**Background**

A builder of paint lines supplies joinery factories that finish doors, shutters and window frames on overhead conveyors. Spraying by hand is uneven and exposes people to solvent. The builder needs a six-axis spray painting robot arm with two guns, to stand beside the conveyor inside the booth.

**Goals**

- Reach 3,110 mm from the vertical turning axis to the wrist centre.
- Carry 20 kg, guns included, with its centre of mass up to 200 mm from the wrist centre and 100 mm off the last axis.
- Axis speeds, from the base outward: 175, 175, 180, 350, 360 and 600°/s.
- Before hoses are dressed, turn a full 360° about the base, so that one build suits either side of a line.
- Return to a taught point within 0.5 mm.
- Factory cost, with guns but without the control cabinet: about €40,000.

**Constraints**

- 100 arms a year.
- No more than 700 kg, for the pedestals and hoists on site.
- A runaway about the base, at full reach, load and speed with its motor still driving, must be stopped mechanically within 20° past the working range. A walkway lies beyond.
- Solvent vapour is present: the arm must suit a zone 1 explosive atmosphere. Overspray settles everywhere; IP54.
- Supply: three-phase 400 V, 2.5 kW on average. Paint and air arrive at up to 6 bar. Paint hoses are replaced often.
- The arm stands on four M20 bolts on a 380 mm square.
- The tool face follows ISO 9409-1-40-4-M6.
- The robot safety standard ISO 10218-1 applies.
- A damaged wrist must be exchangeable on site without opening the rest of the arm.

## Design

## What a stretched arm asks of each axis

The links are 150 mm out to the shoulder, 1,150 mm to the elbow, then 190 mm up and 1,800 mm along the forearm. Stretched, that is 150 + 1,150 + √(1,800² + 190²) = 3,110 mm.

The shoulder (J2) has the hardest static job. With estimated link masses and centres, it holds 9.81 × (121 × 0.55 + 67 × 1.2 + 30 × 2.25 + 3 × 2.96 + 20 × 3.16) ≈ 2,800 N m.

| Axis | Needed, N m | Rated / peak, N m | Motor speed at full axis speed |
|---|---|---|---|
| J1 | inertia only | 1,960 / 4,900 | 3,490 of 4,500 rpm |
| J2 | 2,800 | 2,990 / 7,500 | 4,110 of 4,500 |
| J3 | about 800 | 1,176 / 2,940 | 4,150 of 4,500 |
| J4 | 39 | 76 / 216 | 4,375 of 6,000 |
| J5 | 39 | 63 / 137 | 4,800 of 6,000 |
| J6 | 20 | 25 / 56 | 5,000 of 6,000 |

J2's rating is the motor's 25 N m × 141 × 0.85. On the other axes the reducer sets the limit. J1 turns about 800 kg m² at worst (estimated, rotor included), so its peak torque reaches 175°/s in 3.05 × 800 / 4,900 = 0.5 s.

## Where to put the weight and the sparks

| Choice | Taken | Alternative, and why it loses |
|---|---|---|
| Elbow drive | motor and reducer at the elbow | A parallel link from the shoulder takes 32 kg × 9.81 × 1.15 = 360 N m off J2. But the elbow turns 207°, and a parallelogram goes flat within 180°. On estimated masses J2 manages without it, and its extra pivots cost money. |
| Wrist motors | behind the forearm, driving through nested shafts | In the wrist, the J5 and J6 motors would sit 1.8 m further out, which adds 4.8 × 9.81 × 1.8 = 85 N m at J2, and bring live parts and twisting cables to the spray. |
| Lower arm | ductile iron | The 178 × 104 mm box with 9 mm walls bends 0.18 mrad under the payload, about 0.5 mm at the gun. In aluminium it is 1.1 mm. |
| Forearm tube | cast aluminium | Iron with the same walls adds about 10 kg, or 180 N m at J2, where only 190 N m is spare. |
| Paint hoses | outside, in a 40 mm conduit | Inside, a leak would put solvent among the motors, and each hose change would open the arm. |

## Keeping vapour out

All motors sit in closed rooms in the turret and elbow. Three tubes carry 30 L/min each to the far ends of the shoulder box, elbow and base. The air returns along the harness to a 10 mbar exhaust valve with a flow switch. The rooms hold about 85 L, so 75 L/min for 6 minutes gives 450 / 85 = 5.3 changes before 400 V is released. A pressure switch sits in the stop chain.

The harness needs hollow joints: a 62 mm bore through J1, a side duct with an 82 mm sleeve at J2, and a 31 mm liner through J3. At J1 it twists 180° over 0.57 m, or 316°/m, against 360°/m for the cable. Lined clips hold it between joints. The guns have their own earth wire in the conduit.

## Three large joints and a forearm bearing

J1, J2 and J3 use bought cycloidal reducers, whose own bearings carry the links. J1 and J3 have a spur stage ahead of the reducer, which leaves the centre free for cables. Its backlash is divided: 0.16 mm at a 120 mm radius is 1.3 mrad, over 34.86 it is 0.04 mrad, and at full reach 0.12 mm.

J4 has a hollow strain wave gear without an output bearing. Two 90 × 125 mm taper roller bearings, back to back, carry the forearm. With 58 mm between their pressure centres, a moment of 2,700 N m, close to J3's peak torque, loads each with 47 kN.

## A full circle that still has an end

A fixed 30 mm pin against the turret's nose, 27 mm wide there, would take (30 + 27) / 219 = 0.26 rad, or 15°, out of the circle. So the pin slides 34 mm either way in a T-slot, and meets a buffer 1.4° past each end of 360°.

A runaway holds 800 × 3.05² / 2 = 3.7 kJ. Over 50 mm of the pin's path the driving motor adds 4,900 × 50 / 219 = 1.1 kJ, or 1.5 kJ if its current limit fails too and it gives its full 63 N m. Rubber of this size can't absorb that. A mild steel cup, 30 mm outside and 24.4 mm inside, folds up instead. At an estimated 97 kN over 50 mm it takes 4.9 kJ, and friction in the slot adds to it. That just matches the first sum, 4.8 kJ, and stops J1 within 15° of its range, but it falls short of the second, 5.2 kJ. A stronger or longer cup, with pin and slot to suit, must be worked out before release.

## A wrist that slides off

The J5 and J6 drives run through a 25 mm tube and a 12 mm rod inside it. In the wrist, mitre gears and toothed belts lead to strain wave gears of 80 and 50 to 1. Splined couplings join the long shafts to the wrist's stubs, so eight M6 collar screws free the whole unit. Each belt has an idler on an eccentric post.

## Pieces at a hundred a year

This volume pays for foundry patterns but not for dies, and the cost aim rules out milling the large links from solid. Castings need even walls, with stock only on seats and joint faces.

| Pieces | Material | Process |
|---|---|---|
| Base | cast iron, 12 mm walls | sand cast, milled |
| Turret, lower arm | ductile iron, 9 to 10 mm walls | sand cast, milled |
| Elbow, roll and wrist housings, forearm tube, duct, cast covers | aluminium A356 | sand cast, machined |
| Motor plate, gear case | aluminium 6061 | turned, milled, drilled |
| Tilting body, gun mount | aluminium 6061 | milled |
| Spur gears | 16MnCr5 | hobbed, case-hardened |
| Long shafts, roll hub, nose ring | C45 | sawn or turned, ground |
| Couplings, stub shafts | 42CrMo4 | turned, splined, ground |
| Stop pin, turret dog | 42CrMo4 | milled |
| Lids, panel | aluminium or mild steel sheet | laser cut |
| Gun manifold | stainless 316 | milled, drilled |

Motors with brakes and encoders, reducers, bearings, seals, mitre gears, belts, connectors and guns are bought.

## Building and servicing it

1. Fit the stop and encoder board in the base. Lower the turret on with its J1 motor and reducer, then thread the harness.
2. Add the J2 drive, lower arm and duct.
3. Build the elbow with its four motors on a bench and hang it on J3.
4. Fit the long shafts, gear case, roll housing and forearm tube.
5. Shim and close the wrist on a bench, then slide it on to its splines.
6. Add the connector panel, covers, conduit and guns.

The encoder cells are changed from outside. After a crash the cup, its lid and the pin are renewed, and the turret dog and the J1 and J2 reducers are inspected.

## Check against the brief

- **Reach:** met, 3,110 mm.
- **Payload:** to be tested. On estimated masses J2 has 7% in hand, and the conduit's weight takes part of that; links and conduit must be weighed and the sum redone.
- **Speeds:** met by the gearing; the motors' torque at full speed and their heating must still be checked. Lifting without pause at full stretch and load, J2 would reach only 5,000 W × 0.85 / 2,800 N m = 1.5 rad/s, or 87°/s, and J3 2,700 W × 0.85 / 800 N m = 2.9 rad/s, or 164°/s. But at full speed J2 crosses its whole range in 225 / 175 = 1.3 s and J3 in 207 / 180 = 1.15 s. The motors exceed their rated power only that long, at 2,800 / 7,500 = 37% and 800 / 2,940 = 27% of peak torque.
- **360°:** met by the bare arm. With the conduit fitted, the controller's limits are narrower.
- **0.5 mm return:** to be tested.
- **Runaway within 20°:** not shown. By estimate the cup stops J1 within 15°, but with no energy in hand, and it needs more capacity in case the motor's current limit fails; then a crash trial must prove it.
- **Mass:** met, 548 of 700 kg by estimate; to be weighed.
- **Zone 1:** missed. The encoders, their battery and the two purge switches stay live without purge, so before release their circuits must be made intrinsically safe, with encoders and switches certified for it. The model doesn't have this yet. Still to be worked out are the barriers for six encoder feeds of 5 V and 150 mA and for the switches, the current limit at the battery, the energy that leads and encoders may store, and how these leads are kept apart from the power leads in plugs and harness. After that the whole arm, purge included, must be tested and certified.
- **IP54, ISO 10218-1:** to be tested and certified.
- **400 V:** met, with 400 V motors. **2.5 kW average:** to be tested.
- **6 bar supply:** the guns and fittings are rated for it; the manifold is to be pressure-tested.
- **Hose changes:** met, as the conduit lies outside the arm's closed rooms.
- **Pedestal and tool face:** met, with four 24 mm holes on 380 mm and the ISO pattern.
- **Wrist exchange:** met, by eight screws and two splines, once the conduit is off the guns.
- **Cost:** not costed; prices of bought parts, castings and labour are still to be set against €40,000. Sand castings, sheet lids, bought reducers and the absence of a balancer serve it.

Some weak spots remain. The spur flanks are not ground after hardening, so they may be noisy at up to 13 m/s; a measurement on the first arm must show whether they need grinding. The wrist's trunnions are bonded into their bearings, so removing one takes heat and a new bearing. Rolling J4 also turns the J5 and J6 drives, and tilting J5 turns the J6 drive; the controller corrects both, by one turn of the drive's motor for each turn of the joint that disturbs it.

design.py (build123d, millimetres) builds the pieces and their assembly, and ends with product, the parts list, where each made piece names the folder of its shop programs. Its other words: bodies: what moves as one, the first standing still; joins: how the copies of a body hold; joints: a tree, each at 0 in the pose drawn; couples: gears, screws, belts and cables; followers: pushed along until they touch; cables: drawn only; order: each copy with the way it comes from, and how far; show: about six seconds of the product at work; stands: false if it is held, hung or bolted down; mounted: what a wall, door or bench holds; pushed: stays until it is moved on; edge: stands at a table's edge; yearly: how many are made in a year; spec: the ratings, loads, sizes and flows of such a product; drives: what moves each axis; tools: tool points with their payload; tolerances: datums, sizes and fits that matter, by piece. Part 1 of 6:

FILE: design.py
"""Six-axis long-reach spray painting robot: 3,110 mm reach, 20 kg payload, two guns."""

import math
from collections import namedtuple
from functools import cache

from build123d import *


# ---------------------------------------------------------------- axes and pose
J2_OUT, J2_UP = 150, 565
ARM_L, ELBOW_OFFSET, FOREARM_L, FLANGE_L = 1150, 190, 1800, 100
LEAN, RISE, BEND = -71, 15, 103  # lower arm from upright, forearm above level, wrist from straight
FIT, WIDE_FIT, PRESS, BOND, LEAD = 0.04, 0.12, 0.01, 0.03, 0.5  # clearance that comes off a pilot, and off a wide one; what a bearing's seat is tight, or loose for bonding; lead-in chamfer
SLIDE, SHRINK, DRIVEN = 0.02, 0.04, 0.02  # play of a shaft in a ring that must slide on it; interference of a shrunk or hard-pressed seat; undersize of the reamer for a pin that must never come loose
GASKET_T, GASKET_GAP, FOAM_T, FOAM_GAP = 1.5, 1.2, 4, 2.7  # gaskets are drawn free, and are squeezed to the gap
MARK_D, MARK_DEPTH = 3, 1.5  # witness marks, a pair at each joint: they line up with the turret forward, the lower arm upright and forearm and wrist level
PLATE_T, LID_T, THIN_T, BAR_T = 4.76, 3.04, 1.52, 9.53  # stock sheet

# ---------------------------------------------------------------- servo motors, reducers and gears
Motor = namedtuple("Motor", "rating side length brake encoder flange pilot pcd screw shaft stub key key_h end_screw kg")
LARGE = Motor("5 kW, 25 N m, 63 N m peak, 1.35 N m/A, up to 4,500 rpm", 174, 175, 50, 55, 18, 114, 200, 12, 32, 50, 10, 3, 12, 26)
MEDIUM = Motor("2.7 kW, 12 N m, 30 N m peak, 1.2 N m/A, up to 4,500 rpm", 130, 150, 45, 36, 13, 110, 145, 8, 22, 39, 6, 2.5, 8, 12)
SMALL = Motor("750 W, 2.4 N m, up to 6,000 rpm", 80, 120, 35, 30, 9, 70, 90, 5, 19, 35, 6, 2.5, 8, 3.2)
MINI = Motor("400 W, 1.3 N m, up to 6,000 rpm", 60, 100, 30, 26, 7, 50, 70, 4, 14, 30, 5, 2, 5, 1.6)
MOTOR_COLLAR = 3  # pilot and shaft shoulder above the flange
Cycloid = namedtuple("Cycloid", "ratio rating flange_d flange body_d length carrier_d bore sun kg")
PIN_PLAY, DIAMOND_LAND, DIAMOND_FLANK = 0.05, 2, 30  # head of a diamond pin: play across its lands, their width, and the angle of its flanks
J1_RV = Cycloid(34.86, 1960, 356, (7, 93), 356, 93, 270, 76, 96, 54)
J2_RV = Cycloid(141, 3100, 330, (34, 58), 280, 88, 240, 0, 46, 34)
J3_RV = Cycloid(36.75, 1176, 252, (20, 51), 214, 75, 186, 44, 62, 20)
Key = namedtuple("Key", "width height sunk length")  # DIN 6885 A; sunk: depth of the shaft's keyway
ROD_KEY, SHORT_KEY, SMALL_KEY, LOW_KEY = Key(4, 4, 2.5, 12), Key(4, 4, 2.5, 10), Key(3, 3, 1.8, 10), Key(5, 3, 1.9, 25)
Cup = namedtuple("Cup", "size ratio rating d width pitch_d depth boss bore shaft hub hub_l key grams")
J4_CUP = Cup(32, 50, 76, 110, 14, 81.3, 24, 52, 28, 35, 40, 4, None, 890)
J5_CUP = Cup(25, 80, 63, 85, 10, 63.5, 22, 40, 16, 11, 25, 8, ROD_KEY, 420)
J6_CUP = Cup(20, 50, 25, 70, 7.5, 50.8, 21.5, 32, 16, 9, 21, 8, SMALL_KEY, 270)
BACKLASH = 0.08  # off each gear, so 0.16 in a mesh: room for the quench, as the flanks are not ground after it
Gear = namedtuple("Gear", "module teeth start end backlash", defaults=[BACKLASH])  # the teeth run from start to end along the gear's own axis
J1_PINION, J1_GEAR = Gear(2.5, 28, 38, 64), Gear(2.5, 96, -2, 22)
J3_PINION, J3_GEAR = Gear(2, 21, 23, 41), Gear(2, 79, -2, 14)
J4_PINION, J4_GEAR = Gear(2, 26, 52, 65), Gear(2, 39, 0, 14)
J5_PINION, J5_GEAR = Gear(1.5, 35, 27, 39), Gear(1.5, 35, 0, 10)
J6_PINION, J6_GEAR = Gear(1.5, 30, 14, 26), Gear(1.5, 30, 0, 12)
J5_SPLINE, J6_SPLINE = Gear(1, 21, 110, 126, 0.05), Gear(0.5, 17, 186, 200, 0.04)  # 20 degree involute splines, by which the wrist slides off the long shafts
PINION_SCREW_Z, HUB_SCREW_Z = 16, 5  # set screws: from a motor's flange, and from the back of a mitre gear
J1_INPUT, J3_INPUT = (130, 125), (90, 97)  # diameter and height of the flange that takes the centre gear
Bevel = namedtuple("Bevel", "module teeth back")  # zerol mitre gears, whose teeth are drawn straight; back: mounting distance, which a graded shim sets
J5_BEVEL, J6_BEVEL = Bevel(1.5, 28, 45), Bevel(1.5, 20, 28)
PULLEY_TEETH, BELT_PITCH, BELT_W, PULLEY_W, PULLEY_MID = 24, 5, 9, 15, 8  # HTD 5M
Belt = namedtuple("Belt", "length centres idler")  # idler: how far the back idler, midway along, stands beside the line of centres
IDLER_POST_D, IDLER_POST_L, IDLER_THROW = 17, 19, 2  # half a turn of the eccentric post takes up 1.9 of belt
ROD_D, SHAFT_TUBE_D, SHAFT_TUBE_BORE = 12, 25, 21.02  # the tube's bore is honed to 21 G7, in which the bearings that steady the rod are bonded
STUB_D, STUB_BORE, STUB_SLEEVE, STUB_LAND, SHIM_T = 20, 13, 16, 12, 1  # sleeve: between the stub's two bearings; land: for its seal
J5_COUPLING_D, J6_COUPLING_D, COUPLING_GRIP, COUPLING_GAP = 32, 17, 18, 2  # grip: on the long shaft; gap: before the stub's end, as the forearm grows more than the shafts
CROSS_COLLAR_D, LIP_CONE = 15, (0.7, 2)  # a seal's track stands above the keyways that pass it; rise and length of the cone that opens the lip
SNAP_RING, SNAP_GROOVE = (13.7, 1), (11.5, 1.1)  # WR12: diameter and width

# ---------------------------------------------------------------- base: z up from the mounting face
BASE_W, BASE_REAR, BASE_FRONT, BASE_DECK, BASE_WALL = 535, -335, 215, 150, 12
BASE_SHOULDER, BASE_HUMP, HUMP_W, SHOULDER_W, BASE_BLOCK, HUMP_END = 128, 184, 366, 450, -240, -192
BASE_SIDE, BASE_STEP, STEP_Y, BASE_FOOT = 263, 116, 166, 25
BASE_PAD_D, J1_FACE, BASE_ROOF, PILOT_DEPTH = 290, 165, 136, 4
BASE_BOX, BASE_FLOOR, FLOOR_HATCH, FLOOR_LAP = 142, (8, 20), (-246, 140), 22  # half the room inside the walls under the J1 pad; z of the floor; y of its opening
STOP_AT, STOP_D, STOP_L, STOP_TRAVEL = (-219, 142), 30, 84, 34  # y, z of the slot's floor; the J1 stop pin slides either way, and meets a buffer 1.4 degrees past each end of the range
STOP_W, STOP_TEE, STOP_FOOT_L, STOP_FOOT_R, STOP_PLAY = 32, (48, 12), 64, 8, 0.4  # its T-slot: neck, width and height of the undercut; the foot that runs in it
STOP_END_WALL, STOP_BOSS_Z, STOP_BOSS_REAR, STOP_BOSS_FRONT = 33, 122, -262, [(-212, 0), (-180, 20), (-180, 77), (-170, 87)]  # the boss round it: wall behind a buffer, lower z, rear y; y of its front corners, and how far in from its ends
STOP_RELIEF = (366, 168)  # where the boss stands back from the J1 reducer: diameter, lower z
CRUSH_D, CRUSH_BORE, CRUSH_L, CRUSH_BOTTOM, CRUSH_Z = 30, 24.4, 78, 5, 165  # steel cups that fold up under the pin's foot, and are renewed after a crash
CRUSH_ROOM_L, CRUSH_ROOM_R, CRUSH_LID_LAP, CRUSH_LID_SUNK = 66, 8.5, 3, 2  # the room for their folds, through which the foot goes in, and the rebate for its lid
ANCHOR_PITCH, ANCHOR_HOLE, ANCHOR_POCKET = 380, 24, 36  # four M20
EYES = [(s * 247, -300, BASE_SHOULDER) for s in (-1, 1)] + [(s * 243, 197, BASE_STEP) for s in (-1, 1)]
PANEL_HOLES = [(0, 174)] + [(s * x, z) for s in (-1, 1) for x, z in ((172, 172), (256, 114), (256, 14), (125, 14))]
SIDE_PLATE_W, SIDE_PLATE_H, SIDE_PLATE_AT = 206, 134, (59, 75)
POWER_AT, SIGNAL_AT, BATTERY_AT, AIR_AT = (124, 96), (190, 72), (-58, 80), (-173, 128)  # x, z on the panel
POWER_L, SIGNAL_L, PLUG_W, PLUG_H = 113, 80, 43, 76  # bulkhead housings of size 16 B and 6 B, with holes at 103 x 32 and 70 x 32
BATTERY_W, BATTERY_TUB, CELL_D, CELL_L, CELL_PITCH = 106, 80, 34.2, 61.5, 37  # four IEC R20 cells
BOARD_W, BOARD_H, BOARD_T, BOARD_XY, BOARD_GAP = 140, 60, 1.6, (-30, -200), 30  # encoder board
ENCODER_SOCKETS, SIGNAL_SOCKET, BATTERY_SOCKET, SOCKET_TOP = [(20 * k - 50, -18) for k in range(6)], (30, 16), (-48, 16), 10
J1_TUBE_D, J1_TUBE_BORE, J1_TUBE_FLANGE, J1_TUBE_TOP, LINER_D, LINER_DEPTH, LINER_LIP = 70, 62, 104, 332, 66, 8, 3
BOND_AT, SPARE_AT = (-168, 151), (60, 132)  # x, z on the panel of the guns' earth screw, and of the screws that stop the holes for a further connector
EXHAUST_AT, PURGE_SWITCH_AT, EXHAUST_STUB, EXHAUST_BORE = (80, 60), (-200, 70), 14, 13  # x, z of the purge's exhaust valve, which senses the flow, and of its pressure switch
NIPPLE_AT, NIPPLE_PAD, GREASE_X, GREASE_RUN, GREASE_GROOVE, EARTH_AT = (120, -168, 158), 24, 75, 92, (6.35, 3), (205, 82)  # the nipple stands on a pad below the dog's path; where its tube rises to a groove under the J1 carrier; x, z of the earth screw

# ---------------------------------------------------------------- harness
LEAD_D, ENCODER_D = {"J1": 13, "J2": 13, "J3": 10, "J4": 8, "J5": 8, "J6": 8}, 6.5  # power and brake leads; encoder leads
TUBE_SPOTS = {("J1", 0): (11, -19), ("J2", 0): (22, -5), ("J1", 1): (7, -6), ("J2", 1): (19, 10)}  # in the J1 cable tube, beside the bundle for the elbow
BUNDLE_D, BUNDLE_AT, PURGE_D, PURGE_SPOT, EARTH_D = 27, (-9, 12), 6, (-14, -16), 4.5  # one purge tube lies in the bundle, and one beside it
BUSH_T, BUSH_Z, J1_BEND, J2_BEND = 8, 58, 62, 75
CLIP_D, SMALL_CLIP_D, CLIP_W, CLIP_TAB, CLIP_SPACER = 25, 20, 15, 2.2, 20  # DIN 3016 clamps, whose liners the leads press in by 0.5 to 1
WRIST_BUNDLE_D, SHOULDER_CLIP, SHOULDER_CLIP_ANGLE = 22, (80, -103, 360), 35  # the leads of the three wrist motors; the seat of the clip for those of J1 and J2

# ---------------------------------------------------------------- turret: x forward, y to its left
RIM_D, RIM_Z, DRUM_D, DRUM_TOP, J1_BLEND_D = 425, (254, 270), 390, 349, 176
TURRET_WALL, BOX_FLOOR, J1_CHAMBER_D, J1_ROOF, J1_MOTOR_Z, J1_MOTOR_ANGLE = 10, 338, 296, (316, 328), 352, 237
J2_PLATE_D, J2_PLATE, J2_BOSS_R, J2_BOSS_PITCH, J2_BOSS_Y = 356, -48, 157, 116, -58
J2_MOTOR_Y = -62
DECK_Z, DECK_Y = (345, 412), 280
DECK = [(-205, -10), (-195, 110, 40), (-112, DECK_Y, 20), (62, DECK_Y, 15), (62, -10)]
DECK_LID, DECK_LID_AT, DECK_LID_Z, DECK_SLOT = (130, 110), (-82, 150), 414, (-66, 16, 238, 274)
SHELF_X, SHELF_Y, SHELF_TOP, SHELF_LID, SHELF_LID_AT = (-118, -36), 62, 582, (74, 130), (-77, 488)
SEAM_LOW, SEAM_LEAN, SEAM_RIM = (-290, 349), 33, 22  # y, z of the cover seam's lower edge; its lean from upright
SEAM = [(-252, 406), (-190, 349), (210, 349), (287, 463), (280, 683), (11, 683), (-252, 612)]  # x, z
COVER_WALL, ACCESS_D = 5, 25
SHOULDER_FACETS = [  # three corners of each
    ((28, -333, 668), (214, -333, 668), (180, -333, 397)),
    ((28, -333, 668), (28, -333, 397), (-230, -234, 598)),
    ((28, -333, 664), (214, -333, 664), (214, -80, 669)),
    ((28, -333, 664), (-230, -234, 596), (14, -80, 669)),
    ((-230, -234, 596), (-230, -234, 420), (-232, -130, 596)),
    ((28, -333, 397), (180, -333, 397), (180, -277, 369)),
    ((180, -333, 397), (232, -333, 520), (196, -266, 385)),
    ((214, -333, 664), (214, -333, 500), (250, -295, 664)),
    ((250, -295, 664), (250, -295, 500), (254, -90, 664)),
    ((-230, -245, 424), (-150, -266, 385), (-228, -300, 432))]
DUCT_Y, DUCT_WALL, DUCT_FOOT, DUCT_APRON, DUCT_LAP, DUCT_BOLT_Z = (238, 292), 5, DECK_Z[1] + FOAM_GAP, 352, 12, 382
J2_SEAL, J2_SLEEVE_BORE = (90, 110, 7), 82  # shaft, outside and width of the lip seal round the harness
DUCT = [(-98, DUCT_FOOT), (60, DUCT_FOOT), (282, 562, 78), (155, 702, 78)]
BUFFER_D, BUFFER_H, BUFFER_STUD = 50, 30, 28
DOG_X, DOG_W, DOG_H, DOG_WEB, DOG_LUG_H = (188, 250), 96, 26, 14, 40
DOG_NOSE, DOG_TAPER = (196, 39, 188), 15  # nose: x from which it tapers, width, lower z; so it pushes the stop pin along its slot
DOG_PITCH, DOG_DOWEL, DOG_SLIP = (36, 70), (16, 40), 0.03  # four screws, two hardened dowels that take the blow, and the oversize of their reamer in the turret

# ---------------------------------------------------------------- lower arm: z from J2 to J3
ARM_ROWS = [(60, -150, 150, 66, 150), (150, -134, 122, 70, 176), (300, -98, 96, 90, 200), (400, -91, 91, 96, 203),
            (700, -89, 89, 98, 202), (985, -96, 92, 100, 200), (1065, -108, 104, 104, 190), (1150, -108, 108, 104, 186)]  # z; x from, to; y from, to
ARM_WALL, ARM_EDGE = 9, 16
J2_FACE, J2_HUB_D, J2_HUB_Y, J2_RECESS_D, J2_WEB = 58, 330, 152, 250, 84
J3_FACE, J3_HUB_D, J3_HUB_Y, J3_RECESS_D, J3_WEB, J3_LID_D = 100, 226, 194, 184, 120, 214
EAR_R, EAR_Y, EAR_TOP, EAR_RUN = 62, (172, 235), 295, 118  # run: y of the harness in the ear
ARM_LUG = [(55, 180), (100, 180), (106, 292), (55, 280)]
BRACKET_W, BRACKET_STEP, BRACKET_FOOT, BRACKET_TIP, BRACKET_RISE, BRACKET_BEND = 90, 190, 95, 42, 70, 5  # the step clears the duct over the whole stroke of the rear buffer
BRACKET_PITCH = 55  # of the foot's screws, along the arm
STRAP_Z, STRAP_RISE, STRAP_ANGLE, STRAP_TAPER = 1040, 110, 50, 15  # the taper begins and ends so far from the bends
STRAP_W, STRAP_FOOT, STRAP_STRIP, STRAP_GAP, STRAP_TIP_W, STRAP_TIP = 170, 52, 26, 112, 76, 56
CONDUIT_D, CLAMP_W, CLAMP_H, CLAMP_T, CLAMP_PITCH, CLAMP_COVER, CONDUIT_NIP = 40, 71, 29, 30, 52, 3, 0.8  # DIN 3015-1, group 5; nip: by which clamps and cuff squeeze the conduit
J3_TUBE_D, J3_TUBE_BORE, J3_TUBE_FLANGE, J3_TUBE_END, J3_LINER_BORE = 40, 35, 66, -30, 31

# ---------------------------------------------------------------- elbow: x along the forearm, origin on J3
J3_SEAT, J3_DRUM_D, ELBOW_WALL, ELBOW_FRONT, ELBOW_LIP, ELBOW_RIM = 49, 280, 8, 105, 17, 14
J3_MOTOR_Y, J3_MOTOR_ANGLE, J3_CHAMBER_D, J3_CHAMBER_Y, J3_SEAL_Y = -36, 122, 170, -20, -12  # the motor's corner stands 6 clear of the harness
ELBOW_SEAM = ((86, -222, -55), (-128, -85, 15), (52, -150, 297))
ELBOW_FACETS = [
    ((-125, -232, 16), (-125, -232, 197), (20, -232, 194)),
    ((-125, -232, 197), (20, -232, 194), (-104, -146, 292)),
    ((-104, -146, 296), (-104, 45, 296), (100, 45, 316)),
    ((-125, -232, 16), (-125, -232, 197), (-128, -85, 16)),
    ((-125, -232, 197), (-128, -85, 197), (-104, -146, 296)),
    ((-125, -232, 16), (-128, -85, 15), (-60, -232, -52)),
    ((-60, -232, -52), (80, -232, -52), (80, 45, -56))]
ELBOW_CHAMFER = ((22, -232, 194), (36, -232, -52), (52, -178, 194))
ELBOW_CHEEK = (-104, 96, 160)  # rear x, left y and lower z of the room for the J5 motor
J3_RANGE, J3_BUFFER, J3_OVERRUN = (-203, 4), (40, 15, 8, 20), (-3, 1)  # buffer: diameter, height, thread, stud; how far past the range each buffer meets the lower arm
ELBOW_LUG, ELBOW_LUG_Z, ELBOW_PAD_AT = [(141, 56), (187, 56), (187, 149), (141, 149)], (52, 88), (164, 126)
ELBOW_DISC_AT = (-100, 56)  # y, z of the round pad on the front wall
ELBOW_NECK, ELBOW_NECK_Z = [(80, 0), (132, 0), (187, 50), (187, 92), (80, 92)], (10, 66)
OPEN_STOP_AT, OPEN_LUG_L = (134, 960), 90  # y, z at which the second buffer meets the back of the lower arm
BAR_Z, BAR_CLAMP_AT = 322, (335, 150)
BAR = [(4, -2), (96, -2), (352, 112), (352, 188), (318, 188), (96, 62), (4, 62)]
MOTOR_WINDOW = [(-97, -48), (34, -48), (34, -21), (88, -21), (88, 68), (12, 99), (-77, 99), (-97, 24)]
WRIST_MOTOR_ANGLES = 122, 28, 200  # J4, J5 and J6 about the roll axis

# ---------------------------------------------------------------- forearm: x along J4 from the elbow
CASE_D, CASE_X, CASE_STEP, CASE_ROOM, CASE_WALL_X, CASE_PILOT = 256, 117, 140, 190, (147, 156), 198
FLARE_X, FLARE_FLANGE, FLARE_END, FLARE_FLATS, FLARE_RIB_END, FLARE_SPOT = 170, 186, 302, 208, 288, 2  # spot: depth of the spot faces on the flange
FLARE = [(206, FLARE_FLANGE), (202, 205), (186, 250), (182, FLARE_END)]  # diameter, x
J4_GEAR_X, J5_GEAR_X, J6_GEAR_X, J4_INPUT_X, J4_CAP_X, J4_SPLINE_X = 158, 134, 119, (173, 198), 192, 216
ROLL_BEARING_X, ROLL_SHIM_T, ROLL_WEB, NOSE_SLEEVE, HUB_BORE, HUB_FLOOR = (250, 310), 0.5, 236, 146, 56, 300
NOSE_D, NOSE_X, HUB_X, ROOT_D, ROOT_X, ROOT_FLANGE, ROOT_PILOT = 188, 318, 320, 150, 342, 360, 96
TUBE = [(112, ROOT_FLANGE), (112, 470), (100, 1105), (92, 1145), (92, 1195)]
LONG_PAD_X, LONG_PAD_W, LONG_PAD_Z, COLLAR_RIB_D = (450, 595), 36, 60, 110
TUBE_WALL, TUBE_PAD_X, TUBE_PAD_Z = 7, 965, 57
COLLAR_D, COLLAR_X, BAND_X, NECK_X, COLLAR_PILOT = 120, 1195, 1207, 1221, 76
ROOT_POCKET, COLLAR_POCKET, SEAT_SLOT, SEAT_STOCK = (62, 55), (42, 45.5), 12, 3  # width of the screws' pockets, and radius to which a slot is milled across each, for the washers' seat

# ---------------------------------------------------------------- wrist: origin at the wrist centre
NECK_D, NECK_END, WRIST_H, WRIST_RIGHT, WRIST_LEFT, WRIST_BOX = 96, -370, 118, -71, 70, -185
FORK_GAP, FORK_ROOT, FORK_CORNER, ROOT_WALL, ROOT_BORE = 81, -105, 8.5, 9, 45
FLAT_COVER = [(-200, -26, 8), (-168, -58, 12), (28, -58, 22), (58, -28, 22), (58, 28, 22), (28, 58, 22), (-168, 58, 12), (-200, 26, 8)]
DEEP_COVER = [(-250, -26, 8), (-222, -54, 12), (-80, -54, 30), (-50, -46, 30), (46, -46, 45), (46, 46, 45), (-50, 46, 30), (-80, 54, 30), (-222, 54, 12), (-250, 26, 8)]
DEEP_COVER_Y, DEEP_ROOM_Y, NOTCH_Y, NOTCH_W = 94, 88, 84, 12
DEEP_FOAM_T, DEEP_FOAM_GAP, DEEP_BOSS_D = 2, 1.3, 8  # the cover stands on a boss at each screw, and squeezes closed-cell foam out to its free nose
DEEP_COVER_BOLTS = [(x, s * z, s * angle) for x, z, angle in ((-234, 18, 135), (-150, 46, 90), (-88, 46, 90)) for s in (-1, 1)]  # x, z, and the way in which the screw's notch opens
DEEP_ROOM = [(x, s * z, r) for s in (-1, 1) for x, z, r in [(-215, 25, 24), (-140, 25, 30), (-112, 34, 20), (-78, 34, 20), (-52, 25, 30), (25, 25, 24)][::-s]]
J5_APEX, J6_APEX, WRIST_WEB, WEB_BOSS, BELT_FLOOR, BELT_ROOM = -190, -140, (-256, -236), (56, -288), -47, 78  # boss: diameter and end
J5_BELT, J6_BELT = Belt(505, -J5_APEX, 14.7), Belt(405, -J6_APEX, 17.8)
CARTRIDGE_D, CARTRIDGE_FLANGE, CARTRIDGE_SEAT, CARTRIDGE_L = 55, 74, 18, 24
J5_HOUSING_D, J5_FLANGE_D, J5_FLANGE_Y, J5_CUP_Y, J5_CAP_Y = 92, 108, 62, 26, 66
TILT_W, TILT_FRONT = 80, 51
TILT_SIDE = [(-76, -36, 8), (-60, -50, 8), (TILT_FRONT, -50), (TILT_FRONT, 50), (-60, 50, 8), (-76, 36, 8)]
TRUNNION_Y, TRUNNION_SHIM_T, BEVEL_ROOM, J6_SPLINE_X, J6_BEARING_X = 28.5, 0.5, (61, 18), 46, 31.5
SEALS = {"J1 seal": (J1_TUBE_D, 90, 10), "J2 seal": J2_SEAL, "J3 seal": (J3_TUBE_D, 47, 4), "J4 seal": (110, 130, 8), "J5 seal": (75, 90, 4), "Trunnion seal": (CARTRIDGE_D, 68, 4),
         "J6 seal": (50, 58, 4), "Stub seal": (SHAFT_TUBE_D, 35, 7), "Cartridge seal": (CROSS_COLLAR_D, 22, 5), "J5 input seal": (15, 21, 3)}  # shaft, outside, width
J6_D, J6_FOOT, J6_FOOT_H, J6_NOSE_X = 78, 59, 98, 93
RETAINER_D, RETAINER_T, RETAINER_LIP, RETAINER_RIM = 47, 6, 2, 1.5  # its lip runs so far before the flexspline's boss, and so far behind it
TOOL_D, TOOL_PCD, TOOL_PILOT = 50, 40, 25  # ISO 9409-1-40-4-M6

# ---------------------------------------------------------------- gun set: x out of the tool flange
MOUNT_L, MOUNT_W, MOUNT_Z = 75, 64, (-30, 45)
HOSE_PLATE_X, HOSE_BLOCK_X, HOSE_BLOCK_Z, SLEEVE_X, HOSE_AT, HOSE_HOLE, KEY_HOLE = (40, 166), (76, 172), 20, 88, 94, 26, 8
SLEEVE_D, SLEEVE_RADII, SLEEVE_ANGLE, SLEEVE_RIBS, CUFF_D, CUFF_L = 54, (130, -280), 26, 15, 49, 16
GUN_ARM_X, GUN_ARM_Z, GUN_ARM_BEND = 28, (46, 152), 4
GUN_ARM_SIDE = [(38, 16, 6), (74, 16, 6), (86, 140, 20), (108, 168, 6), (108, 222, 6), (62, 222, 6)]  # x, z
MANIFOLD_X, MANIFOLD_Z, TONGUE_W, GALLERY_X, GALLERY_Y, OUTLET_Z = (62, 112), (165, 225), 16, 96, (-17, 0, 17), (198, 215)
TONGUE = [(120, 165, 12), (150, 150, 8), (200, 142, 8), (208, 166, 8), (MANIFOLD_X[1], 216, 8)]  # x, z
GUN_AT, GUN_TILT, GUN_W, GUN_BODY, GUN_L = (146, 186), 20, 44, 78, 140

# ================================================================ sketches and features
WAY = {"X": Vector(1, 0, 0), "Y": Vector(0, 1, 0), "Z": Vector(0, 0, 1)}


def spot(axis, t, at=(0, 0)):
    """The point at t along an axis; at holds the other two coordinates, in the order x, y, z."""
    return Vector(*at[:"XYZ".index(axis)], t, *at["XYZ".index(axis):])


def across(axis, t):
    return Plane(spot(axis, t), WAY["Y" if axis == "X" else "X"], -WAY[axis] if axis == "Y" else WAY[axis])


def facing(way, t, at=(0, 0)):
    """A place at t on an axis whose own z points along way, such as "-Y"."""
    return Plane(spot(way[1], t, at), WAY["Y" if way[1] == "X" else "X"], WAY[way[1]] * (1 if way[0] == "+" else -1)).location


def on(way, t, spots):
    return [facing(way, t, at) for at in spots]


def aimed(place, target, more=0):
    """The place, turned about its z until its x points at the origin of target, and then more degrees."""
    seen = (place.inverse() * target).position
    return place * Rot(0, 0, math.degrees(math.atan2(seen.Y, seen.X)) + more)


def polar(r, angle):
    return r * math.cos(math.radians(angle)), r * math.sin(math.radians(angle))


def ring(pcd, count, start=0):
    return [polar(pcd / 2, start + 360 * k / count) for k in range(count)]


def groups(pcd, count, pitch, start=45):
    """Four groups of screws on a bolt circle."""
    return [polar(pcd / 2, start + 90 * g + pitch * (k - (count - 1) / 2)) for g in range(4) for k in range(count)]


def grid(w, h, at=(0, 0)):
    return [(at[0] + u * w / 2, at[1] + v * h / 2) for u, v in ((-1, -1), (1, -1), (1, 1), (-1, 1))]


def span(u0, u1, v0, v1):
    return [(u0, v0), (u1, v0), (u1, v1), (u0, v1)]


def outline(corners, r=0):
    """A face through corners (u, v) or (u, v, radius); r rounds those that name no radius."""
    bends = []
    for before, corner, after in zip(corners[-1:] + corners, corners, corners[1:] + corners[:1]):
        p, radius = Vector(*corner[:2]), corner[2] if len(corner) > 2 else r
        a, b = (Vector(*before[:2]) - p).normalized(), (Vector(*after[:2]) - p).normalized()
        half = math.acos(a.dot(b)) / 2
        bends.append([p + a * radius / math.tan(half), p + (a + b).normalized() * (radius / math.sin(half) - radius), p + b * radius / math.tan(half)] if radius else [p])
    edges = []
    for bend, following in zip(bends, bends[1:] + bends[:1]):
        if len(bend) == 3:
            edges.append(Edge.make_three_point_arc(*bend))
        if (bend[-1] - following[0]).length > 1e-6:
            edges.append(Edge.make_line(bend[-1], following[0]))
    face = Face(Wire(edges))
    return face if face.normal_at().Z > 0 else -face


def inset(corners, by):
    """The corners of an outline whose sides have moved inward."""
    turn = math.copysign(1, sum(a[0] * b[1] - a[1] * b[0] for a, b in zip(corners, corners[1:] + corners[:1])))
    moved = []
    for before, corner, after in zip(corners[-1:] + corners, corners, corners[1:] + corners[:1]):
        p = Vector(*corner[:2])
        a, b = (WAY["Z"].cross(side).normalized() * turn for side in (p - Vector(*before[:2]), Vector(*after[:2]) - p))
        p += (a + b) * by / (1 + a.dot(b))
        moved.append((p.X, p.Y, *(max(radius - by, 4) for radius in corner[2:])))
    return moved


def along_edges(corners, counts):
    """Evenly spaced spots on each side of an outline."""
    sides = zip(corners, corners[1:] + corners[:1], counts)
    return [tuple(a[i] + (b[i] - a[i]) * (k + 0.5) / count for i in (0, 1)) for a, b, count in sides for k in range(count)]


def prism(corners, axis, start, end, r=0, edge=0):
    """An outline extruded along an axis; edge rounds its far end."""
    with BuildPart() as feature:
        with BuildSketch(across(axis, start)):
            add(outline(corners, r))
        extrude(amount=end - start, dir=WAY[axis])
        if edge:
            fillet(feature.faces().sort_by(Axis((0, 0, 0), WAY[axis]))[-1 if end > start else 0].edges(), edge)
    return feature.part


def slab(plane, corners, start, end, r=8):
    with BuildPart() as feature:
        with BuildSketch(plane.offset(start)):
            add(outline(corners, r))
        extrude(amount=end - start)
    return feature.part


def rod(d, axis, start, end, at=(0, 0)):
    return Solid.make_cylinder(d / 2, abs(end - start), Plane(spot(axis, min(start, end), at), z_dir=WAY[axis]))


def broken(profile, edge):
    """A closed profile of (diameter, station) with a chamfer on each square outer corner."""
    turn = sum(a[0] * b[1] - a[1] * b[0] for a, b in zip(profile, profile[1:] + profile[:1]))
    points = []
    for before, corner, after in zip(profile[-1:] + profile, profile, profile[1:] + profile[:1]):
        p, a, b = (Vector(d / 2, t) for d, t in (corner, before, after))
        a, b = a - p, b - p
        square = abs(a.dot(b)) < 1e-6 and b.cross(a).Z * turn > 0 and corner[0] > 0 and min(a.length, b.length) > 2.2 * edge
        points += [p + a.normalized() * edge, p + b.normalized() * edge] if edge and square else [p]
    return [(round(2 * p.X, 4), round(p.Y, 4)) for p in points]


def steps(outside, inside=(), edge=LEAD):
    """The profile of a turned piece. Outside and inside run station, diameter, station, diameter ... station."""
    chain = lambda row: [(d, t) for k, d in enumerate(row[1::2]) for t in row[2 * k:2 * k + 3:2]]
    return broken(chain(outside) + chain(inside or (outside[0], 0, outside[-1]))[::-1], edge)


def led_in(profile, d, end):
    """The same profile with a cone, which opens a seal's lip, at one end of its track."""
    corner = [k for k, (size, t) in enumerate(profile) if math.dist((size / 2, t), (d / 2, end)) < LEAD + 0.01]
    way = -1 if profile[corner[0] - 1][0] == d else 1
    return profile[:corner[0]] + [(d - 2 * LIP_CONE[0], end), (d, end + way * LIP_CONE[1])][::way] + profile[corner[-1] + 1:]


def turned(profile, axis="Z", at=(0, 0)):
    """A closed profile of (diameter, station), revolved about an axis."""
    with BuildPart() as feature:
        with BuildSketch(Plane(spot(axis, 0, at), across(axis, 0).x_dir, across(axis, 0).x_dir.cross(WAY[axis]))):
            add(outline([(d / 2, t) for d, t in profile]))
        revolve(axis=Axis(spot(axis, 0, at), WAY[axis]))
    return feature.part


def solid_of(rows, axis, at=(0, 0)):
    return turned([(0, rows[0][1]), *rows, (0, rows[-1][1])], axis, at)


def plane_through(corners, inner):
    """The plane through three corners that looks away from the point inner."""
    a, b, c = map(Vector, corners)
    normal = (b - a).cross(c - a).normalized()
    return Plane(a, (b - a).normalized(), normal if normal.dot(a - Vector(inner)) > 0 else -normal)


def faceted(planes, wall=0, edge=0):
    """The body that lies wall behind all planes, with its edges rounded."""
    body = Solid.make_box(1600, 1600, 1600, Plane((-800, -800, -600)))
    for plane in planes:
        body = body.split(plane.offset(-wall), keep=Keep.BOTTOM)
    return body.fillet(edge, body.edges()) if edge else body


def beyond(plane, start=0, end=900):
    """All that lies between start and end above a plane."""
    return Solid.make_box(2000, 2000, end - start, Plane(plane.from_local_coords((-1000, -1000, start)), plane.x_dir, plane.z_dir))


def cut(*tools):
    add(list(tools), mode=Mode.SUBTRACT)


# ================================================================ holes and screws
PITCH = {3: 0.5, 4: 0.7, 5: 0.8, 6: 1, 8: 1.25, 10: 1.5, 12: 1.75, 16: 2}
CLEARANCE = {3: 3.4, 4: 4.5, 5: 5.5, 6: 6.6, 8: 9, 10: 11, 12: 13.5, 16: 17.5}
HEAD = {3: 5.5, 4: 7, 5: 8.5, 6: 10, 8: 13, 10: 16, 12: 18, 16: 24}
COUNTERBORE = {3: 6.5, 4: 8, 5: 10, 6: 11, 8: 15, 10: 18, 12: 20, 16: 26}
WASHERS, PLAIN_WASHER_T = {6: (12, 6.4), 8: (16, 8.4)}, 1.6  # ISO 7089: outside and bore
HEX_KEY = {3: 2.5, 4: 3, 5: 4, 6: 5, 8: 6, 10: 8, 12: 10, 16: 14}
G1_8, G1_4, G1_2 = (9.73, 0.907), (13.16, 1.337), (20.96, 1.814)  # ISO 228 pipe threads: diameter, pitch
DRILL_POINT = 0.3  # height of a 118 degree point, in diameters

# A hole runs along -z of its place. Kinds: drill (blind), through, tap, tap through, ream, sink, counterbore, seat (with a lead-in).
Cut = namedtuple("Cut", "place d depth kind pitch", defaults=[0])


def holes(places, d, depth, kind="through", pitch=0):
    return [Cut(place, d, depth, kind, pitch or (PITCH[d] if "tap" in kind else 0)) for place in places]


def seat(d, axis, mouth, floor, at=(0, 0), kind="seat"):
    return [Cut(facing(("+" if mouth > floor else "-") + axis, mouth, at), d, abs(mouth - floor), kind)]


def pilot_of(hole):
    """Diameter and depth of the drill that goes before a tap or reamer."""
    if hole.kind == "ream":
        return round(hole.d - 0.2, 1) if hole.d < 14 else round(hole.d) - 0.5, hole.depth + 0.5
    return round(hole.d - hole.pitch + 0.01, 1) if hole.d < 14 else round(2 * (hole.d - hole.pitch)) / 2, hole.depth + 2 * hole.pitch


@cache
def cutter(hole):
    d, depth = hole.d, hole.depth
    rows = [(d, 0), (d, -depth), (0, -depth)]
    if hole.kind in ("tap", "ream"):
        drill, deep = pilot_of(hole)
        rows[2:] = [(drill, -depth), (drill, -deep), (0, -deep - DRILL_POINT * drill)]
    elif hole.kind == "drill":
        rows[2] = (0, -depth - DRILL_POINT * d)
    elif hole.kind == "sink":
        rows[1:] = [(0, -d / 2)]
    elif hole.kind == "seat":
        rows[:1] = [(d + 2 * LEAD, 0), (d, -LEAD)]
    return turned([(0, 0), *rows])


def machine(cuts):
    for kinds in (("seat", "counterbore", "sink"), ("through", "tap", "tap through", "ream", "drill")):
        tools = [hole.place * cutter(hole._replace(place=None)) for hole in cuts if hole.kind in kinds]
        if tools:
            cut(*tools)


def within(place, cuts):
    """The same holes, in the coordinates of a piece that stands at place."""
    return [hole._replace(place=place.inverse() * hole.place) for hole in cuts]


class Screws:
    """Like screws that go into one copy. Each place lies under a head, in the coordinates of frame; grip is what they clamp."""

    sets, washers = [], ()
    NAMES = {"ISO4762": "Cap screw", "ISO7380": "Button screw", "ISO10642": "Countersunk screw", "ISO4026": "Set screw"}

    def __init__(self, size, into, frame, places, grip, kind="ISO4762"):
        self.size, self.into, self.frame, self.places, self.grip, self.kind = size, into, frame, places, grip, kind
        self.d, self.length = map(int, size[1:].split("x"))
        self.name = f"{self.NAMES[kind]} {size}"
        before = sum(len(other.places) for other in self.sets if other.name == self.name)
        self.copies = [f"{self.name}-{before + k + 1}" for k in range(len(places))]
        self.sets.append(self)

    def clear(self, sunk=0):
        """Holes in what is clamped; sunk is the depth of a counterbore."""
        cuts = holes(self.places, CLEARANCE[self.d], self.grip)
        if self.kind == "ISO10642":
            cuts += holes(self.places, 2.24 * self.d + 0.04, 0, "sink")
        if sunk:
            cuts += holes([place * Pos(0, 0, sunk) for place in self.places], COUNTERBORE[self.d], sunk, "counterbore")
        return cuts

    def tapped(self, through=0):
        mouths = [place * Pos(0, 0, -self.grip) for place in self.places]
        if through:
            return holes(mouths, self.d, through, "tap through")
        return holes(mouths, self.d, math.ceil(self.length - self.grip + 1.5 * PITCH[self.d]), "tap")


class WasheredScrews(Screws):
    """Screws whose washers spread the load on cast aluminium. Each seat lies under a washer."""

    def __init__(self, size, into, frame, seats, grip):
        super().__init__(size, into, frame, [at * Pos(0, 0, PLAIN_WASHER_T) for at in seats], grip + PLAIN_WASHER_T)
        before = sum(len(other.places) for other in self.sets[:-1] if other.d == self.d and other.washers)
        self.seats, self.washers = seats, [f"Washer M{self.d}-{before + k + 1}" for k in range(len(seats))]

    def clear(self, sunk=0):
        """sunk is the depth of a spot face."""
        return holes(self.seats, CLEARANCE[self.d], self.grip - PLAIN_WASHER_T) + holes([at * Pos(0, 0, sunk) for at in self.seats if sunk], WASHERS[self.d][0] + 2, sunk, "counterbore")


def washers(d):
    piece = make_ring(*WASHERS[d], PLAIN_WASHER_T)
    return [s.frame * at * piece for s in Screws.sets if s.d == d and s.washers for at in s.seats]


def screws(name):
    """Every screw of one name, in its place."""
    sets = [s for s in Screws.sets if s.name == name]
    piece = make_screw(sets[0].kind, sets[0].d, sets[0].length)
    return [s.frame * place * piece for s in sets for place in s.places]


def set_screw(into, frame, z, r, length=4):
    """One M4 set screw on the -x side of a hub, with its tip at radius r."""
    return Screws(f"M4x{length}", into, frame, [facing("-X", -r - length, (0, z))], 0, "ISO4026")


def set_screw_hole(z, bore, hub):
    return holes([facing("-X", -hub / 2, (0, z))], 4, (hub - bore) / 2 + 1, "tap through")


def dowel_holes(place, d, length, side):
    """A dowel stands half in each of two faces that meet at place; side 1 is the one that its z points into."""
    return holes([place * Rot(90 + 90 * side, 0, 0)], d, length / 2 + (side > 0), "ream")


def witness(way, t, at):
    return holes([facing(way, t, at)], MARK_D, MARK_DEPTH, "drill")


def key_top(key, d):
    return d / 2 - key.sunk + key.height


def key_seat(key, d, z):
    """The floor of a keyway on the -x side of a shaft."""
    return Plane((key.sunk - d / 2, 0, z), WAY["Z"], -WAY["X"]).location


def hub_keyway(key, d):
    """Its width, and how far it reaches from the axis."""
    return key.width, key_top(key, d) + 0.3

def cut_keyway(key, d, start, end):
    width, top = hub_keyway(key, d)
    cut(prism(span(-top, 0, -width / 2, width / 2), "Z", start, end))


def screw_over_key(z, key, d, hub):
    return set_screw_hole(z, 2 * key_top(key, d), hub)


# ================================================================ bought parts
@cache
def make_screw(kind, d, length):
    tip = min(0.12 * d, 0.6)
    shank = [(0, -length), (d - 2 * tip, -length), (d, tip - length)]
    head, key, socket = {
        "ISO4762": ([(d, 0), (HEAD[d], 0), (HEAD[d], 0.9 * d), (HEAD[d] - 0.2 * d, d), (0, d)], HEX_KEY[d], 0.55 * d),
        "ISO7380": ([(d, 0), (1.9 * d, 0), (1.9 * d, 0.08 * d), (1.7 * d, 0.24 * d), (1.3 * d, 0.44 * d), (0.8 * d, 0.55 * d), (0, 0.55 * d)], 0.6 * d, 0.33 * d),
        "ISO10642": ([(d, -0.62 * d), (2.24 * d, 0), (0, 0)], 0.62 * d, 0.44 * d),
        "ISO4026": ([(d, 0), (0, 0)], d / 2, 0.39 * d)}[kind]
    with BuildPart() as screw:
        add(turned(shank + head))
        with BuildSketch(Plane.XY.offset(head[-1][1])):
            RegularPolygon(key / 2, 6, major_radius=False)
        extrude(amount=-socket, mode=Mode.SUBTRACT)
    return screw.part


def make_ring(d, bore, height, edge=0):
    with BuildPart() as piece:
        add(turned(steps((0, d, height), (0, bore, height) if bore else (), edge)))
    return piece.part


def make_dowel(d, length):
    return make_ring(d, 0, length, 0.1 * d)


def make_diamond_pin(d, length):
    """The lower half is pressed in; the head bears on two lands at +y and -y, and gives along x."""
    head, half = d - PIN_PLAY, length / 2
    crest = math.sqrt(head ** 2 - DIAMOND_LAND ** 2) / 2
    waist = DIAMOND_LAND / 2 + crest * math.tan(math.radians(DIAMOND_FLANK))
    with BuildPart() as pin:
        add(turned(steps((0, d + PRESS, half, head, length), edge=0.1 * d)))
        with BuildSketch(Plane.XY.offset(half)):
            Circle(d)
            add(outline([p for s in (-1, 1) for p in ((s * waist, 0), (0, s * waist / math.tan(math.radians(DIAMOND_FLANK))))]), mode=Mode.SUBTRACT)
        extrude(amount=half, mode=Mode.SUBTRACT)
    return pin.part


def make_key(key):
    with BuildPart() as piece:
        with BuildSketch():
            SlotOverall(key.length, key.width)
        extrude(amount=key.height)
    return piece.part


def make_snap_ring():
    d, width = SNAP_RING
    with BuildPart() as piece:
        add(make_ring(d, SNAP_GROOVE[0], width))
        cut(prism(span(0, d, -1, 1), "Z", 0, width))
    return piece.part


BEARING_SIZES = {"6700": (10, 15, 4), "6800": (10, 19, 5), "6801": (12, 21, 5), "6901": (12, 24, 6), "6201": (12, 32, 10), "6004": (20, 42, 12), "6805": (25, 37, 7), "6807": (35, 47, 7),
                 "6810": (50, 65, 7), "6714": (70, 85, 7), "RB4010": (40, 65, 10), "32918": (90, 125, 23)}  # bore, outside, width
HOUSED = {size: d - PRESS for size, (bore, d, width) in BEARING_SIZES.items()}  # K7 seats of outer rings in steel
BONDED = {size: d + BOND for size, (bore, d, width) in BEARING_SIZES.items()}  # seats in aluminium, which would let go of a light press fit when warm
FLOATING = {size: d + SLIDE for size, (bore, d, width) in BEARING_SIZES.items()}  # G6 seats, in which a standing outer ring follows its shaft endwise


def make_bearing_ring(size, outer):
    bore, d, width = BEARING_SIZES[size]
    if size == "32918":  # the cone's back face lies on z = 0
        cup, cone = [(d - 6.5, 5), (d, 5), (d, width), (d - 13.5, width)], [(bore, 0), (bore + 18, 0), (bore + 18, 1.5), (d - 7, 5), (d - 14, width), (bore, width)]
        with BuildPart() as piece:
            add(turned(cup if outer else cone))
        return piece.part
    race = bore + (0.47 if size.startswith("RB") else 0.32) * (d - bore)
    return make_ring(d, race + 0.5, width, 0.3) if outer else make_ring(race, bore, width)


def make_lip_seal(shaft, d, width):
    """A radial shaft seal whose lip looks toward z = 0."""
    wall = (d - shaft) / 8
    with BuildPart() as seal:
        add(turned([(d, 0), (d, width), (shaft + 2 * wall, width), (shaft, 0.3 * width), (shaft, 0.15 * width), (shaft + 3 * wall, 0.15 * width),
                    (shaft + 4 * wall, 0.7 * width), (d - 2 * wall, 0.7 * width), (d - 2 * wall, 0)]))
    return seal.part


def motor_keyway(motor):
    return motor.key, motor.shaft / 2 + motor.key_h + 0.3


# ---------------------------------------------------------------- servo motors: flange on z = 0, shaft toward +z
def motor_bolts(motor):
    return ring(motor.pcd, 4, 45)


def motor_screws(size, into, frame, place, motor):
    return Screws(size, into, frame, [place * bolt for bolt in on("-Z", -motor.flange, motor_bolts(motor))], motor.flange)


def motor_square(motor):
    with BuildSketch() as square:
        Rectangle(motor.side, motor.side)
        Circle(motor.pcd / 2 + 0.77 * HEAD[motor.screw], mode=Mode.INTERSECT)
    return square.sketch


def motor_frame(motor, start, end):
    """A length of the housing, with a channel for the key at each screw."""
    inner = motor.pcd / 2 * math.sqrt(0.5) - HEAD[motor.screw] / 2 - 1
    with BuildPart() as frame:
        with BuildSketch(Plane.XY.offset(start)):
            add(motor_square(motor))
            with Locations(*grid(2 * inner + motor.side, 2 * inner + motor.side)):
                RectangleRounded(motor.side, motor.side, HEAD[motor.screw] / 2, mode=Mode.SUBTRACT)
        extrude(amount=end - start)
    return frame.part


def motor_leads(motor):
    """Where the power lead and the encoder lead leave their plugs, and which way along z."""
    if motor.side > 100:
        return [((motor.side / 2 + 16, -20, motor.brake - motor.length + 8), 1), ((motor.side / 2 + 12, 22, 8 - motor.length), 1)]
    return [((0, s * 10, -motor.length - motor.encoder - 10), -1) for s in (-1, 1)]


def shaft_end(motor):
    return holes([Pos(0, 0, motor.stub)], motor.end_screw, 2.2 * motor.end_screw, "tap")


def make_motor_housing(motor):
    back = motor.brake - motor.length
    with BuildPart() as housing:
        add(motor_frame(motor, back, -motor.flange))
        extrude(motor_square(motor), -motor.flange)
        add(turned(steps((0, motor.pilot - FIT, MOTOR_COLLAR), edge=0)))
        cut(rod(0.8 * motor.side, "Z", back, -motor.flange), rod(motor.shaft + 6.1, "Z", -motor.flange, MOTOR_COLLAR))
        with Locations(*motor_bolts(motor)):
            Hole(CLEARANCE[motor.screw] / 2, motor.flange)
    return housing.part


def make_motor_winding(motor):
    back, front, d, bore = motor.brake - motor.length, -motor.flange, 0.8 * motor.side, 0.46 * motor.side
    with BuildPart() as winding:
        add(turned(steps((back + 2, d - 8, back + 12, d, front - 12, d - 8, front - 2), (back + 2, bore + 6, back + 12, bore, front - 12, bore + 6, front - 2), 1)))
    return winding.part


def make_motor_rotor(motor):
    back, journal = motor.brake - motor.length, motor.shaft + 6
    with BuildPart() as rotor:
        add(turned(steps((-motor.length - 0.6 * motor.encoder, 8, -motor.length, journal, back - 0.55 * motor.brake, 0.6 * motor.side, back - 0.4 * motor.brake, journal,  # encoder stub, brake disc
                          back + 12, 0.46 * motor.side - 1, -motor.flange - 12, journal, MOTOR_COLLAR, motor.shaft - 0.02, motor.stub))))
        with BuildSketch(Plane.YZ.offset(motor.shaft / 2 - 2)):
            with Locations((0, (motor.stub + 5) / 2)):
                SlotOverall(motor.stub - 9, motor.key - 0.02, rotation=90)
        extrude(amount=2 + motor.key_h)
        machine(shaft_end(motor))
    return rotor.part


def make_motor_brake(motor):
    front = motor.brake - motor.length
    with BuildPart() as brake:
        add(motor_frame(motor, -motor.length, front))
        cut(rod(motor.shaft + 6.1, "Z", -motor.length, front), rod(0.6 * motor.side + 2, "Z", front - 0.55 * motor.brake - 0.2, front - 0.4 * motor.brake + 0.2))
        (x, y, z), way = motor_leads(motor)[0]
        if way > 0:  # angled power plug
            add([prism(span(motor.side / 2 - 1, x + 13, y - 14, y + 14), "Z", z - 46, z - 18, r=4), rod(24, "Z", z - 18, z, (x, y))])
    return brake.part


def make_motor_encoder(motor):
    d, back = min(0.8 * motor.side, 76), -motor.length - motor.encoder
    with BuildPart() as encoder:
        add(turned(steps((back, d, -motor.length - 0.3, d - 8, -motor.length), edge=3)))
        cut(rod(motor.shaft + 8, "Z", -motor.length - 1, -motor.length), rod(8.1, "Z", back + 6, -motor.length))
        for k, ((x, y, z), way) in enumerate(motor_leads(motor)):
            if way < 0:
                add(rod(15, "Z", z, back + 1, (x, y)))
            elif k:
                add([prism(span(20, x + 9, y - 9, y + 9), "Z", z - 30, z - 12, r=3), rod(15, "Z", z - 12, z, (x, y))])
    return encoder.part


# ---------------------------------------------------------------- cycloidal reducers: output face on z = 0, input toward +z
RV_PINS, RV_PIN_D, RV_RACE, RV_THROW = 36, 8, 9, 1.5


def rv_level(rv, share):
    return round(share * (rv.length - 6), 1)


def rv_crank_r(rv):
    return (rv.sun + rv.carrier_d - 8) / 4


def rv_cranks(rv):
    return [Pos(*at) for at in ring(2 * rv_crank_r(rv), 3)]


def rv_discs(rv):
    return [Pos(s * RV_THROW, 0, rv_level(rv, share)) for s, share in ((1, 0.39), (-1, 0.54))]


def rv_bearings(rv):
    return [Pos(0, 0, rv_level(rv, share)) for share in (0.2, 0.7)]


def make_rv_case(rv, cuts):
    start, end = rv.flange
    outside = (start, rv.flange_d - WIDE_FIT, end) if rv.body_d == rv.flange_d else (8, rv.body_d, start, rv.flange_d - WIDE_FIT, end, rv.body_d - WIDE_FIT, rv.length)
    with BuildPart() as case:
        add(turned(steps(outside, (outside[0], rv.carrier_d + 0.1, rv.length - 4, rv.sun + 0.1, rv.length), 1)))
        with BuildSketch(Plane.XY.offset(rv_level(rv, 0.39))):
            with PolarLocations(rv.carrier_d / 2 + 0.5, RV_PINS):
                Circle(RV_PIN_D / 2)
        extrude(amount=rv_level(rv, 0.29))
        machine(cuts)
    return case.part


def make_rv_carrier(rv, cuts):
    d, race, r = rv.carrier_d - FIT, rv.carrier_d - 2 * RV_RACE, rv_crank_r(rv)
    with BuildPart() as carrier:
        add(turned(steps((0, d, rv_level(rv, 0.2), race, rv_level(rv, 0.38)))))
        add(rod(race, "Z", rv_level(rv, 0.7), rv_level(rv, 0.87)))
        add([rod(0.5 * r, "Z", rv_level(rv, 0.38), rv_level(rv, 0.7), at) for at in ring(2 * r, 3, 60)])
        cut(rod(rv.sun + 0.4, "Z", rv_level(rv, 0.3), rv.length), *[rod(16, "Z", rv_level(rv, 0.34), rv.length, at) for at in ring(2 * r, 3)])
        if rv.bore:
            Hole(rv.bore / 2, rv.length)
        machine(cuts)
    return carrier.part


def make_rv_bearing(rv):
    return make_ring(rv.carrier_d, rv.carrier_d - 2 * RV_RACE, rv_level(rv, 0.17), 1)


def make_rv_disc(rv):
    r, tip = rv_crank_r(rv), rv.carrier_d / 2 - RV_PIN_D / 2 - RV_THROW
    with BuildPart() as disc:
        with BuildSketch():
            Circle(tip)
            with PolarLocations(tip + 3, RV_PINS - 1):
                Circle(RV_PIN_D / 2 + 2, mode=Mode.SUBTRACT)
            Circle(rv.sun / 2 + 2 * RV_THROW, mode=Mode.SUBTRACT)
            with PolarLocations(r, 3):
                Circle(14, mode=Mode.SUBTRACT)
            with PolarLocations(r, 3, 60):
                Circle(0.25 * r + 2 * RV_THROW, mode=Mode.SUBTRACT)
        extrude(amount=rv_level(rv, 0.14))
    return disc.part


def make_rv_crank(rv):
    """A crankshaft with its two eccentrics and its planet gear."""
    with BuildPart() as crank:
        add(rod(16, "Z", rv_level(rv, 0.34), rv_level(rv, 0.9)))
        add([place * rod(28, "Z", 0, rv_level(rv, 0.14)) for place in rv_discs(rv)])
        add(rod(2 * rv_crank_r(rv) - rv.sun - 0.4, "Z", rv_level(rv, 0.89), rv_level(rv, 1)))
    return crank.part


def make_rv_input(rv, flange=None, cuts=()):
    start = rv_level(rv, 0.31)
    with BuildPart() as gear:
        if flange:
            add(turned(steps((start, rv.sun, flange[1] - 16, flange[0] - FIT, flange[1]), (start, rv.bore, flange[1]))))
            machine(cuts)
        else:
            end, (width, top) = J2_FACE - J2_MOTOR_Y - MOTOR_COLLAR, motor_keyway(LARGE)
            add(turned(steps((start, rv.sun, end), (start, CLEARANCE[LARGE.end_screw], end - LARGE.stub, LARGE.shaft, end))))
            cut(prism(span(0, top, -width / 2, width / 2), "Z", end - LARGE.stub, end))
            machine(cuts)
    return gear.part


# ---------------------------------------------------------------- strain wave gears
def make_circular_spline(cup, cuts):
    """Its seat lies on z = 0, and the cup hangs below."""
    with BuildPart() as spline:
        add(make_ring(cup.d - FIT, cup.pitch_d + 0.1, cup.width, LEAD))
        machine(cuts)
    return spline.part


def make_flexspline(cup, cuts):
    d, low = cup.pitch_d - 0.4, -cup.depth
    with BuildPart() as flexspline:
        add(turned([(cup.bore, low), (cup.boss - FIT, low), (cup.boss - FIT, low + 2.5), (d - 4, low + 2.5), (d - 0.8, low + 4), (d - 0.8, -1), (d, 0), (d, cup.width),
                    (d - 2.2, cup.width), (d - 2.2, low + 4.4), (d - 4.6, low + 3.3), (cup.boss, low + 3.3), (cup.boss, low + 5), (cup.bore, low + 5)]))
        machine(cuts)
    return flexspline.part


def generator_hole(cup):
    return screw_over_key(-cup.hub_l / 2, cup.key, cup.shaft, cup.hub) if cup.key else []


def make_wave_generator(cup):
    """Without a key, it is shrunk on its hollow shaft."""
    d, top = cup.pitch_d - 2.8, cup.width - 0.5
    with BuildPart() as generator:
        add(turned(steps((-cup.hub_l, cup.hub, 0, d, top), (-cup.hub_l, cup.shaft - (0 if cup.key else SHRINK), top))))
        cut(turned(steps((top - 2, 0.9 * d, top), (top - 2, 0.8 * d, top), 0)))  # gap of the thin bearing
        if cup.key:
            cut_keyway(cup.key, cup.shaft, -cup.hub_l, top)
        machine(generator_hole(cup))
    return generator.part


# ---------------------------------------------------------------- mitre gears, pulleys and belts
def bevel_hub(gear, bore):
    return max(bore + 11, 0.75 * gear.module * gear.teeth)


def bevel_hole(gear, bore, key):
    return screw_over_key(gear.back - HUB_SCREW_Z, key, bore, bevel_hub(gear, bore))


def make_bevel(gear, bore, key):
    """The apex of its cone is the origin; a tooth stands on +x."""
    m, r, lean, hub = gear.module, gear.module * gear.teeth / 2, math.sqrt(0.5), bevel_hub(gear, bore)
    flank = [(-1.4, 1.08), (0, 0.72), (1, 0.3)]  # height and half width, in modules
    heel = [Vector(r + h * m * lean, s * w * m, r - h * m * lean) for s in (-1, 1) for h, w in flank[::-s]]
    tooth = Solid.make_loft([Wire.make_polygon([p * share for p in heel]) for share in (0.7, 1)], True)
    root_d, root_z = 2 * (r - 1.25 * m * lean), r + 1.25 * m * lean
    with BuildPart() as bevel:
        add(turned([(bore, 0.7 * root_z + 0.5), (0.7 * root_d - 1, 0.7 * root_z + 0.5), (0.7 * root_d, 0.7 * root_z), (root_d, root_z), (root_d - 2, root_z + 1), (hub, root_z + 1), (hub, gear.back), (bore, gear.back)]))
        with PolarLocations(0, gear.teeth):
            add(tooth)
        cut_keyway(key, bore, 0, gear.back)
        machine(bevel_hole(gear, bore, key))
    return bevel.part


PULLEY_R = PULLEY_TEETH * BELT_PITCH / math.tau
PULLEY_TIP, BELT_BACK = PULLEY_R - 0.57, PULLEY_R + 1.2
PULLEY_HOLE = screw_over_key(PULLEY_MID, ROD_KEY, ROD_D, 2 * PULLEY_TIP)


def make_pulley():
    """Its hub is faced off to a land, which bears on a bearing's inner ring."""
    half = math.degrees(1.6 / PULLEY_TIP)
    grooves = [polar(PULLEY_TIP - deep, 360 * k / PULLEY_TEETH + share * half) for k in range(PULLEY_TEETH) for share, deep in ((-1, 0), (-0.7, 2.1), (0.7, 2.1), (1, 0))]
    with BuildPart() as pulley:
        add(prism(grooves, "Z", 2.5, PULLEY_W - 1.5))
        add([rod(42, "Z", 1, 2.5), rod(42, "Z", PULLEY_W - 1.5, PULLEY_W), rod(14.8, "Z", 0, 2)])
        cut(rod(ROD_D, "Z", 0, PULLEY_W))
        cut_keyway(ROD_KEY, ROD_D, 0, PULLEY_W)
        machine(PULLEY_HOLE)
    return pulley.part


def belt_side(belt, r):
    """The face inside a belt's surface that lies at r on the pulleys."""
    middle, reach = Vector(belt.centres / 2, belt.idler), BELT_BACK + BEARING_SIZES["6201"][1] / 2
    slope = math.asin(reach / middle.length) - math.atan2(middle.Y, middle.X)
    leave = Vector(math.sin(slope), math.cos(slope)) * r
    meet = middle - leave * (reach - r) / r
    far = lambda p: Vector(belt.centres - p.X, p.Y)
    with BuildSketch() as side:
        with BuildLine():
            ThreePointArc((0, -r), (-r, 0), leave)
            Line(leave, meet)
            ThreePointArc(meet, middle - Vector(0, reach - r), far(meet))
            Line(far(meet), far(leave))
            ThreePointArc(far(leave), (belt.centres + r, 0), (belt.centres, -r))
            Line((belt.centres, -r), (0, -r))
        make_face()
    return side.face()


def make_belt(belt):
    """One pulley turns about the origin, the other on +x, and the idler presses the strand on +y."""
    inside, tooth_line = belt_side(belt, PULLEY_TIP), belt_side(belt, PULLEY_TIP - 0.4)
    runs = tooth_line.edges().filter_by(GeomType.LINE)
    with BuildPart() as piece:
        with BuildSketch():
            add(belt_side(belt, BELT_BACK))
            add(inside, mode=Mode.SUBTRACT)
            with Locations(*[run @ (at / run.length) for run in runs for at in range(12, int(run.length) - 10, BELT_PITCH)]):
                Circle(1.5)
        extrude(amount=BELT_W / 2, both=True)
    return piece.part


# ---------------------------------------------------------------- fittings: each seats on z = 0
def make_eye_bolt():
    with BuildPart() as eye:  # DIN 580 M12
        add([rod(12, "Z", -20.5, 0), solid_of([(30, 0), (30, 6), (20, 10)], "Z")])
        with Locations(Pos(0, 0, 26) * Rot(90, 0, 0)):
            Torus(21, 6)
    return eye.part


def make_buffer(d, height, thread, stud):
    with BuildPart() as buffer:
        add(turned(steps((-stud, thread, 0, d, height))))
    return buffer.part


def make_fitting(thread, stub, flats, body, height, bore):
    """A threaded stub, a hexagon and a round body, bored through."""
    with BuildPart() as fitting:
        add(turned(steps((-stub, thread, 0, body, height), (-stub, bore, height))))
        with BuildSketch():
            RegularPolygon(flats / 2, 6, major_radius=False)
            Circle(body / 2 - 0.5, mode=Mode.SUBTRACT)
        extrude(amount=5)
    return fitting.part


AIR_STUB, BRANCH_TAP, BRANCH_SOCKETS, BRANCH_L = 14, holes([facing("-Z", 0)], G1_4[0], 11, "tap", G1_4[1]), ring(15, 3, 90), 34
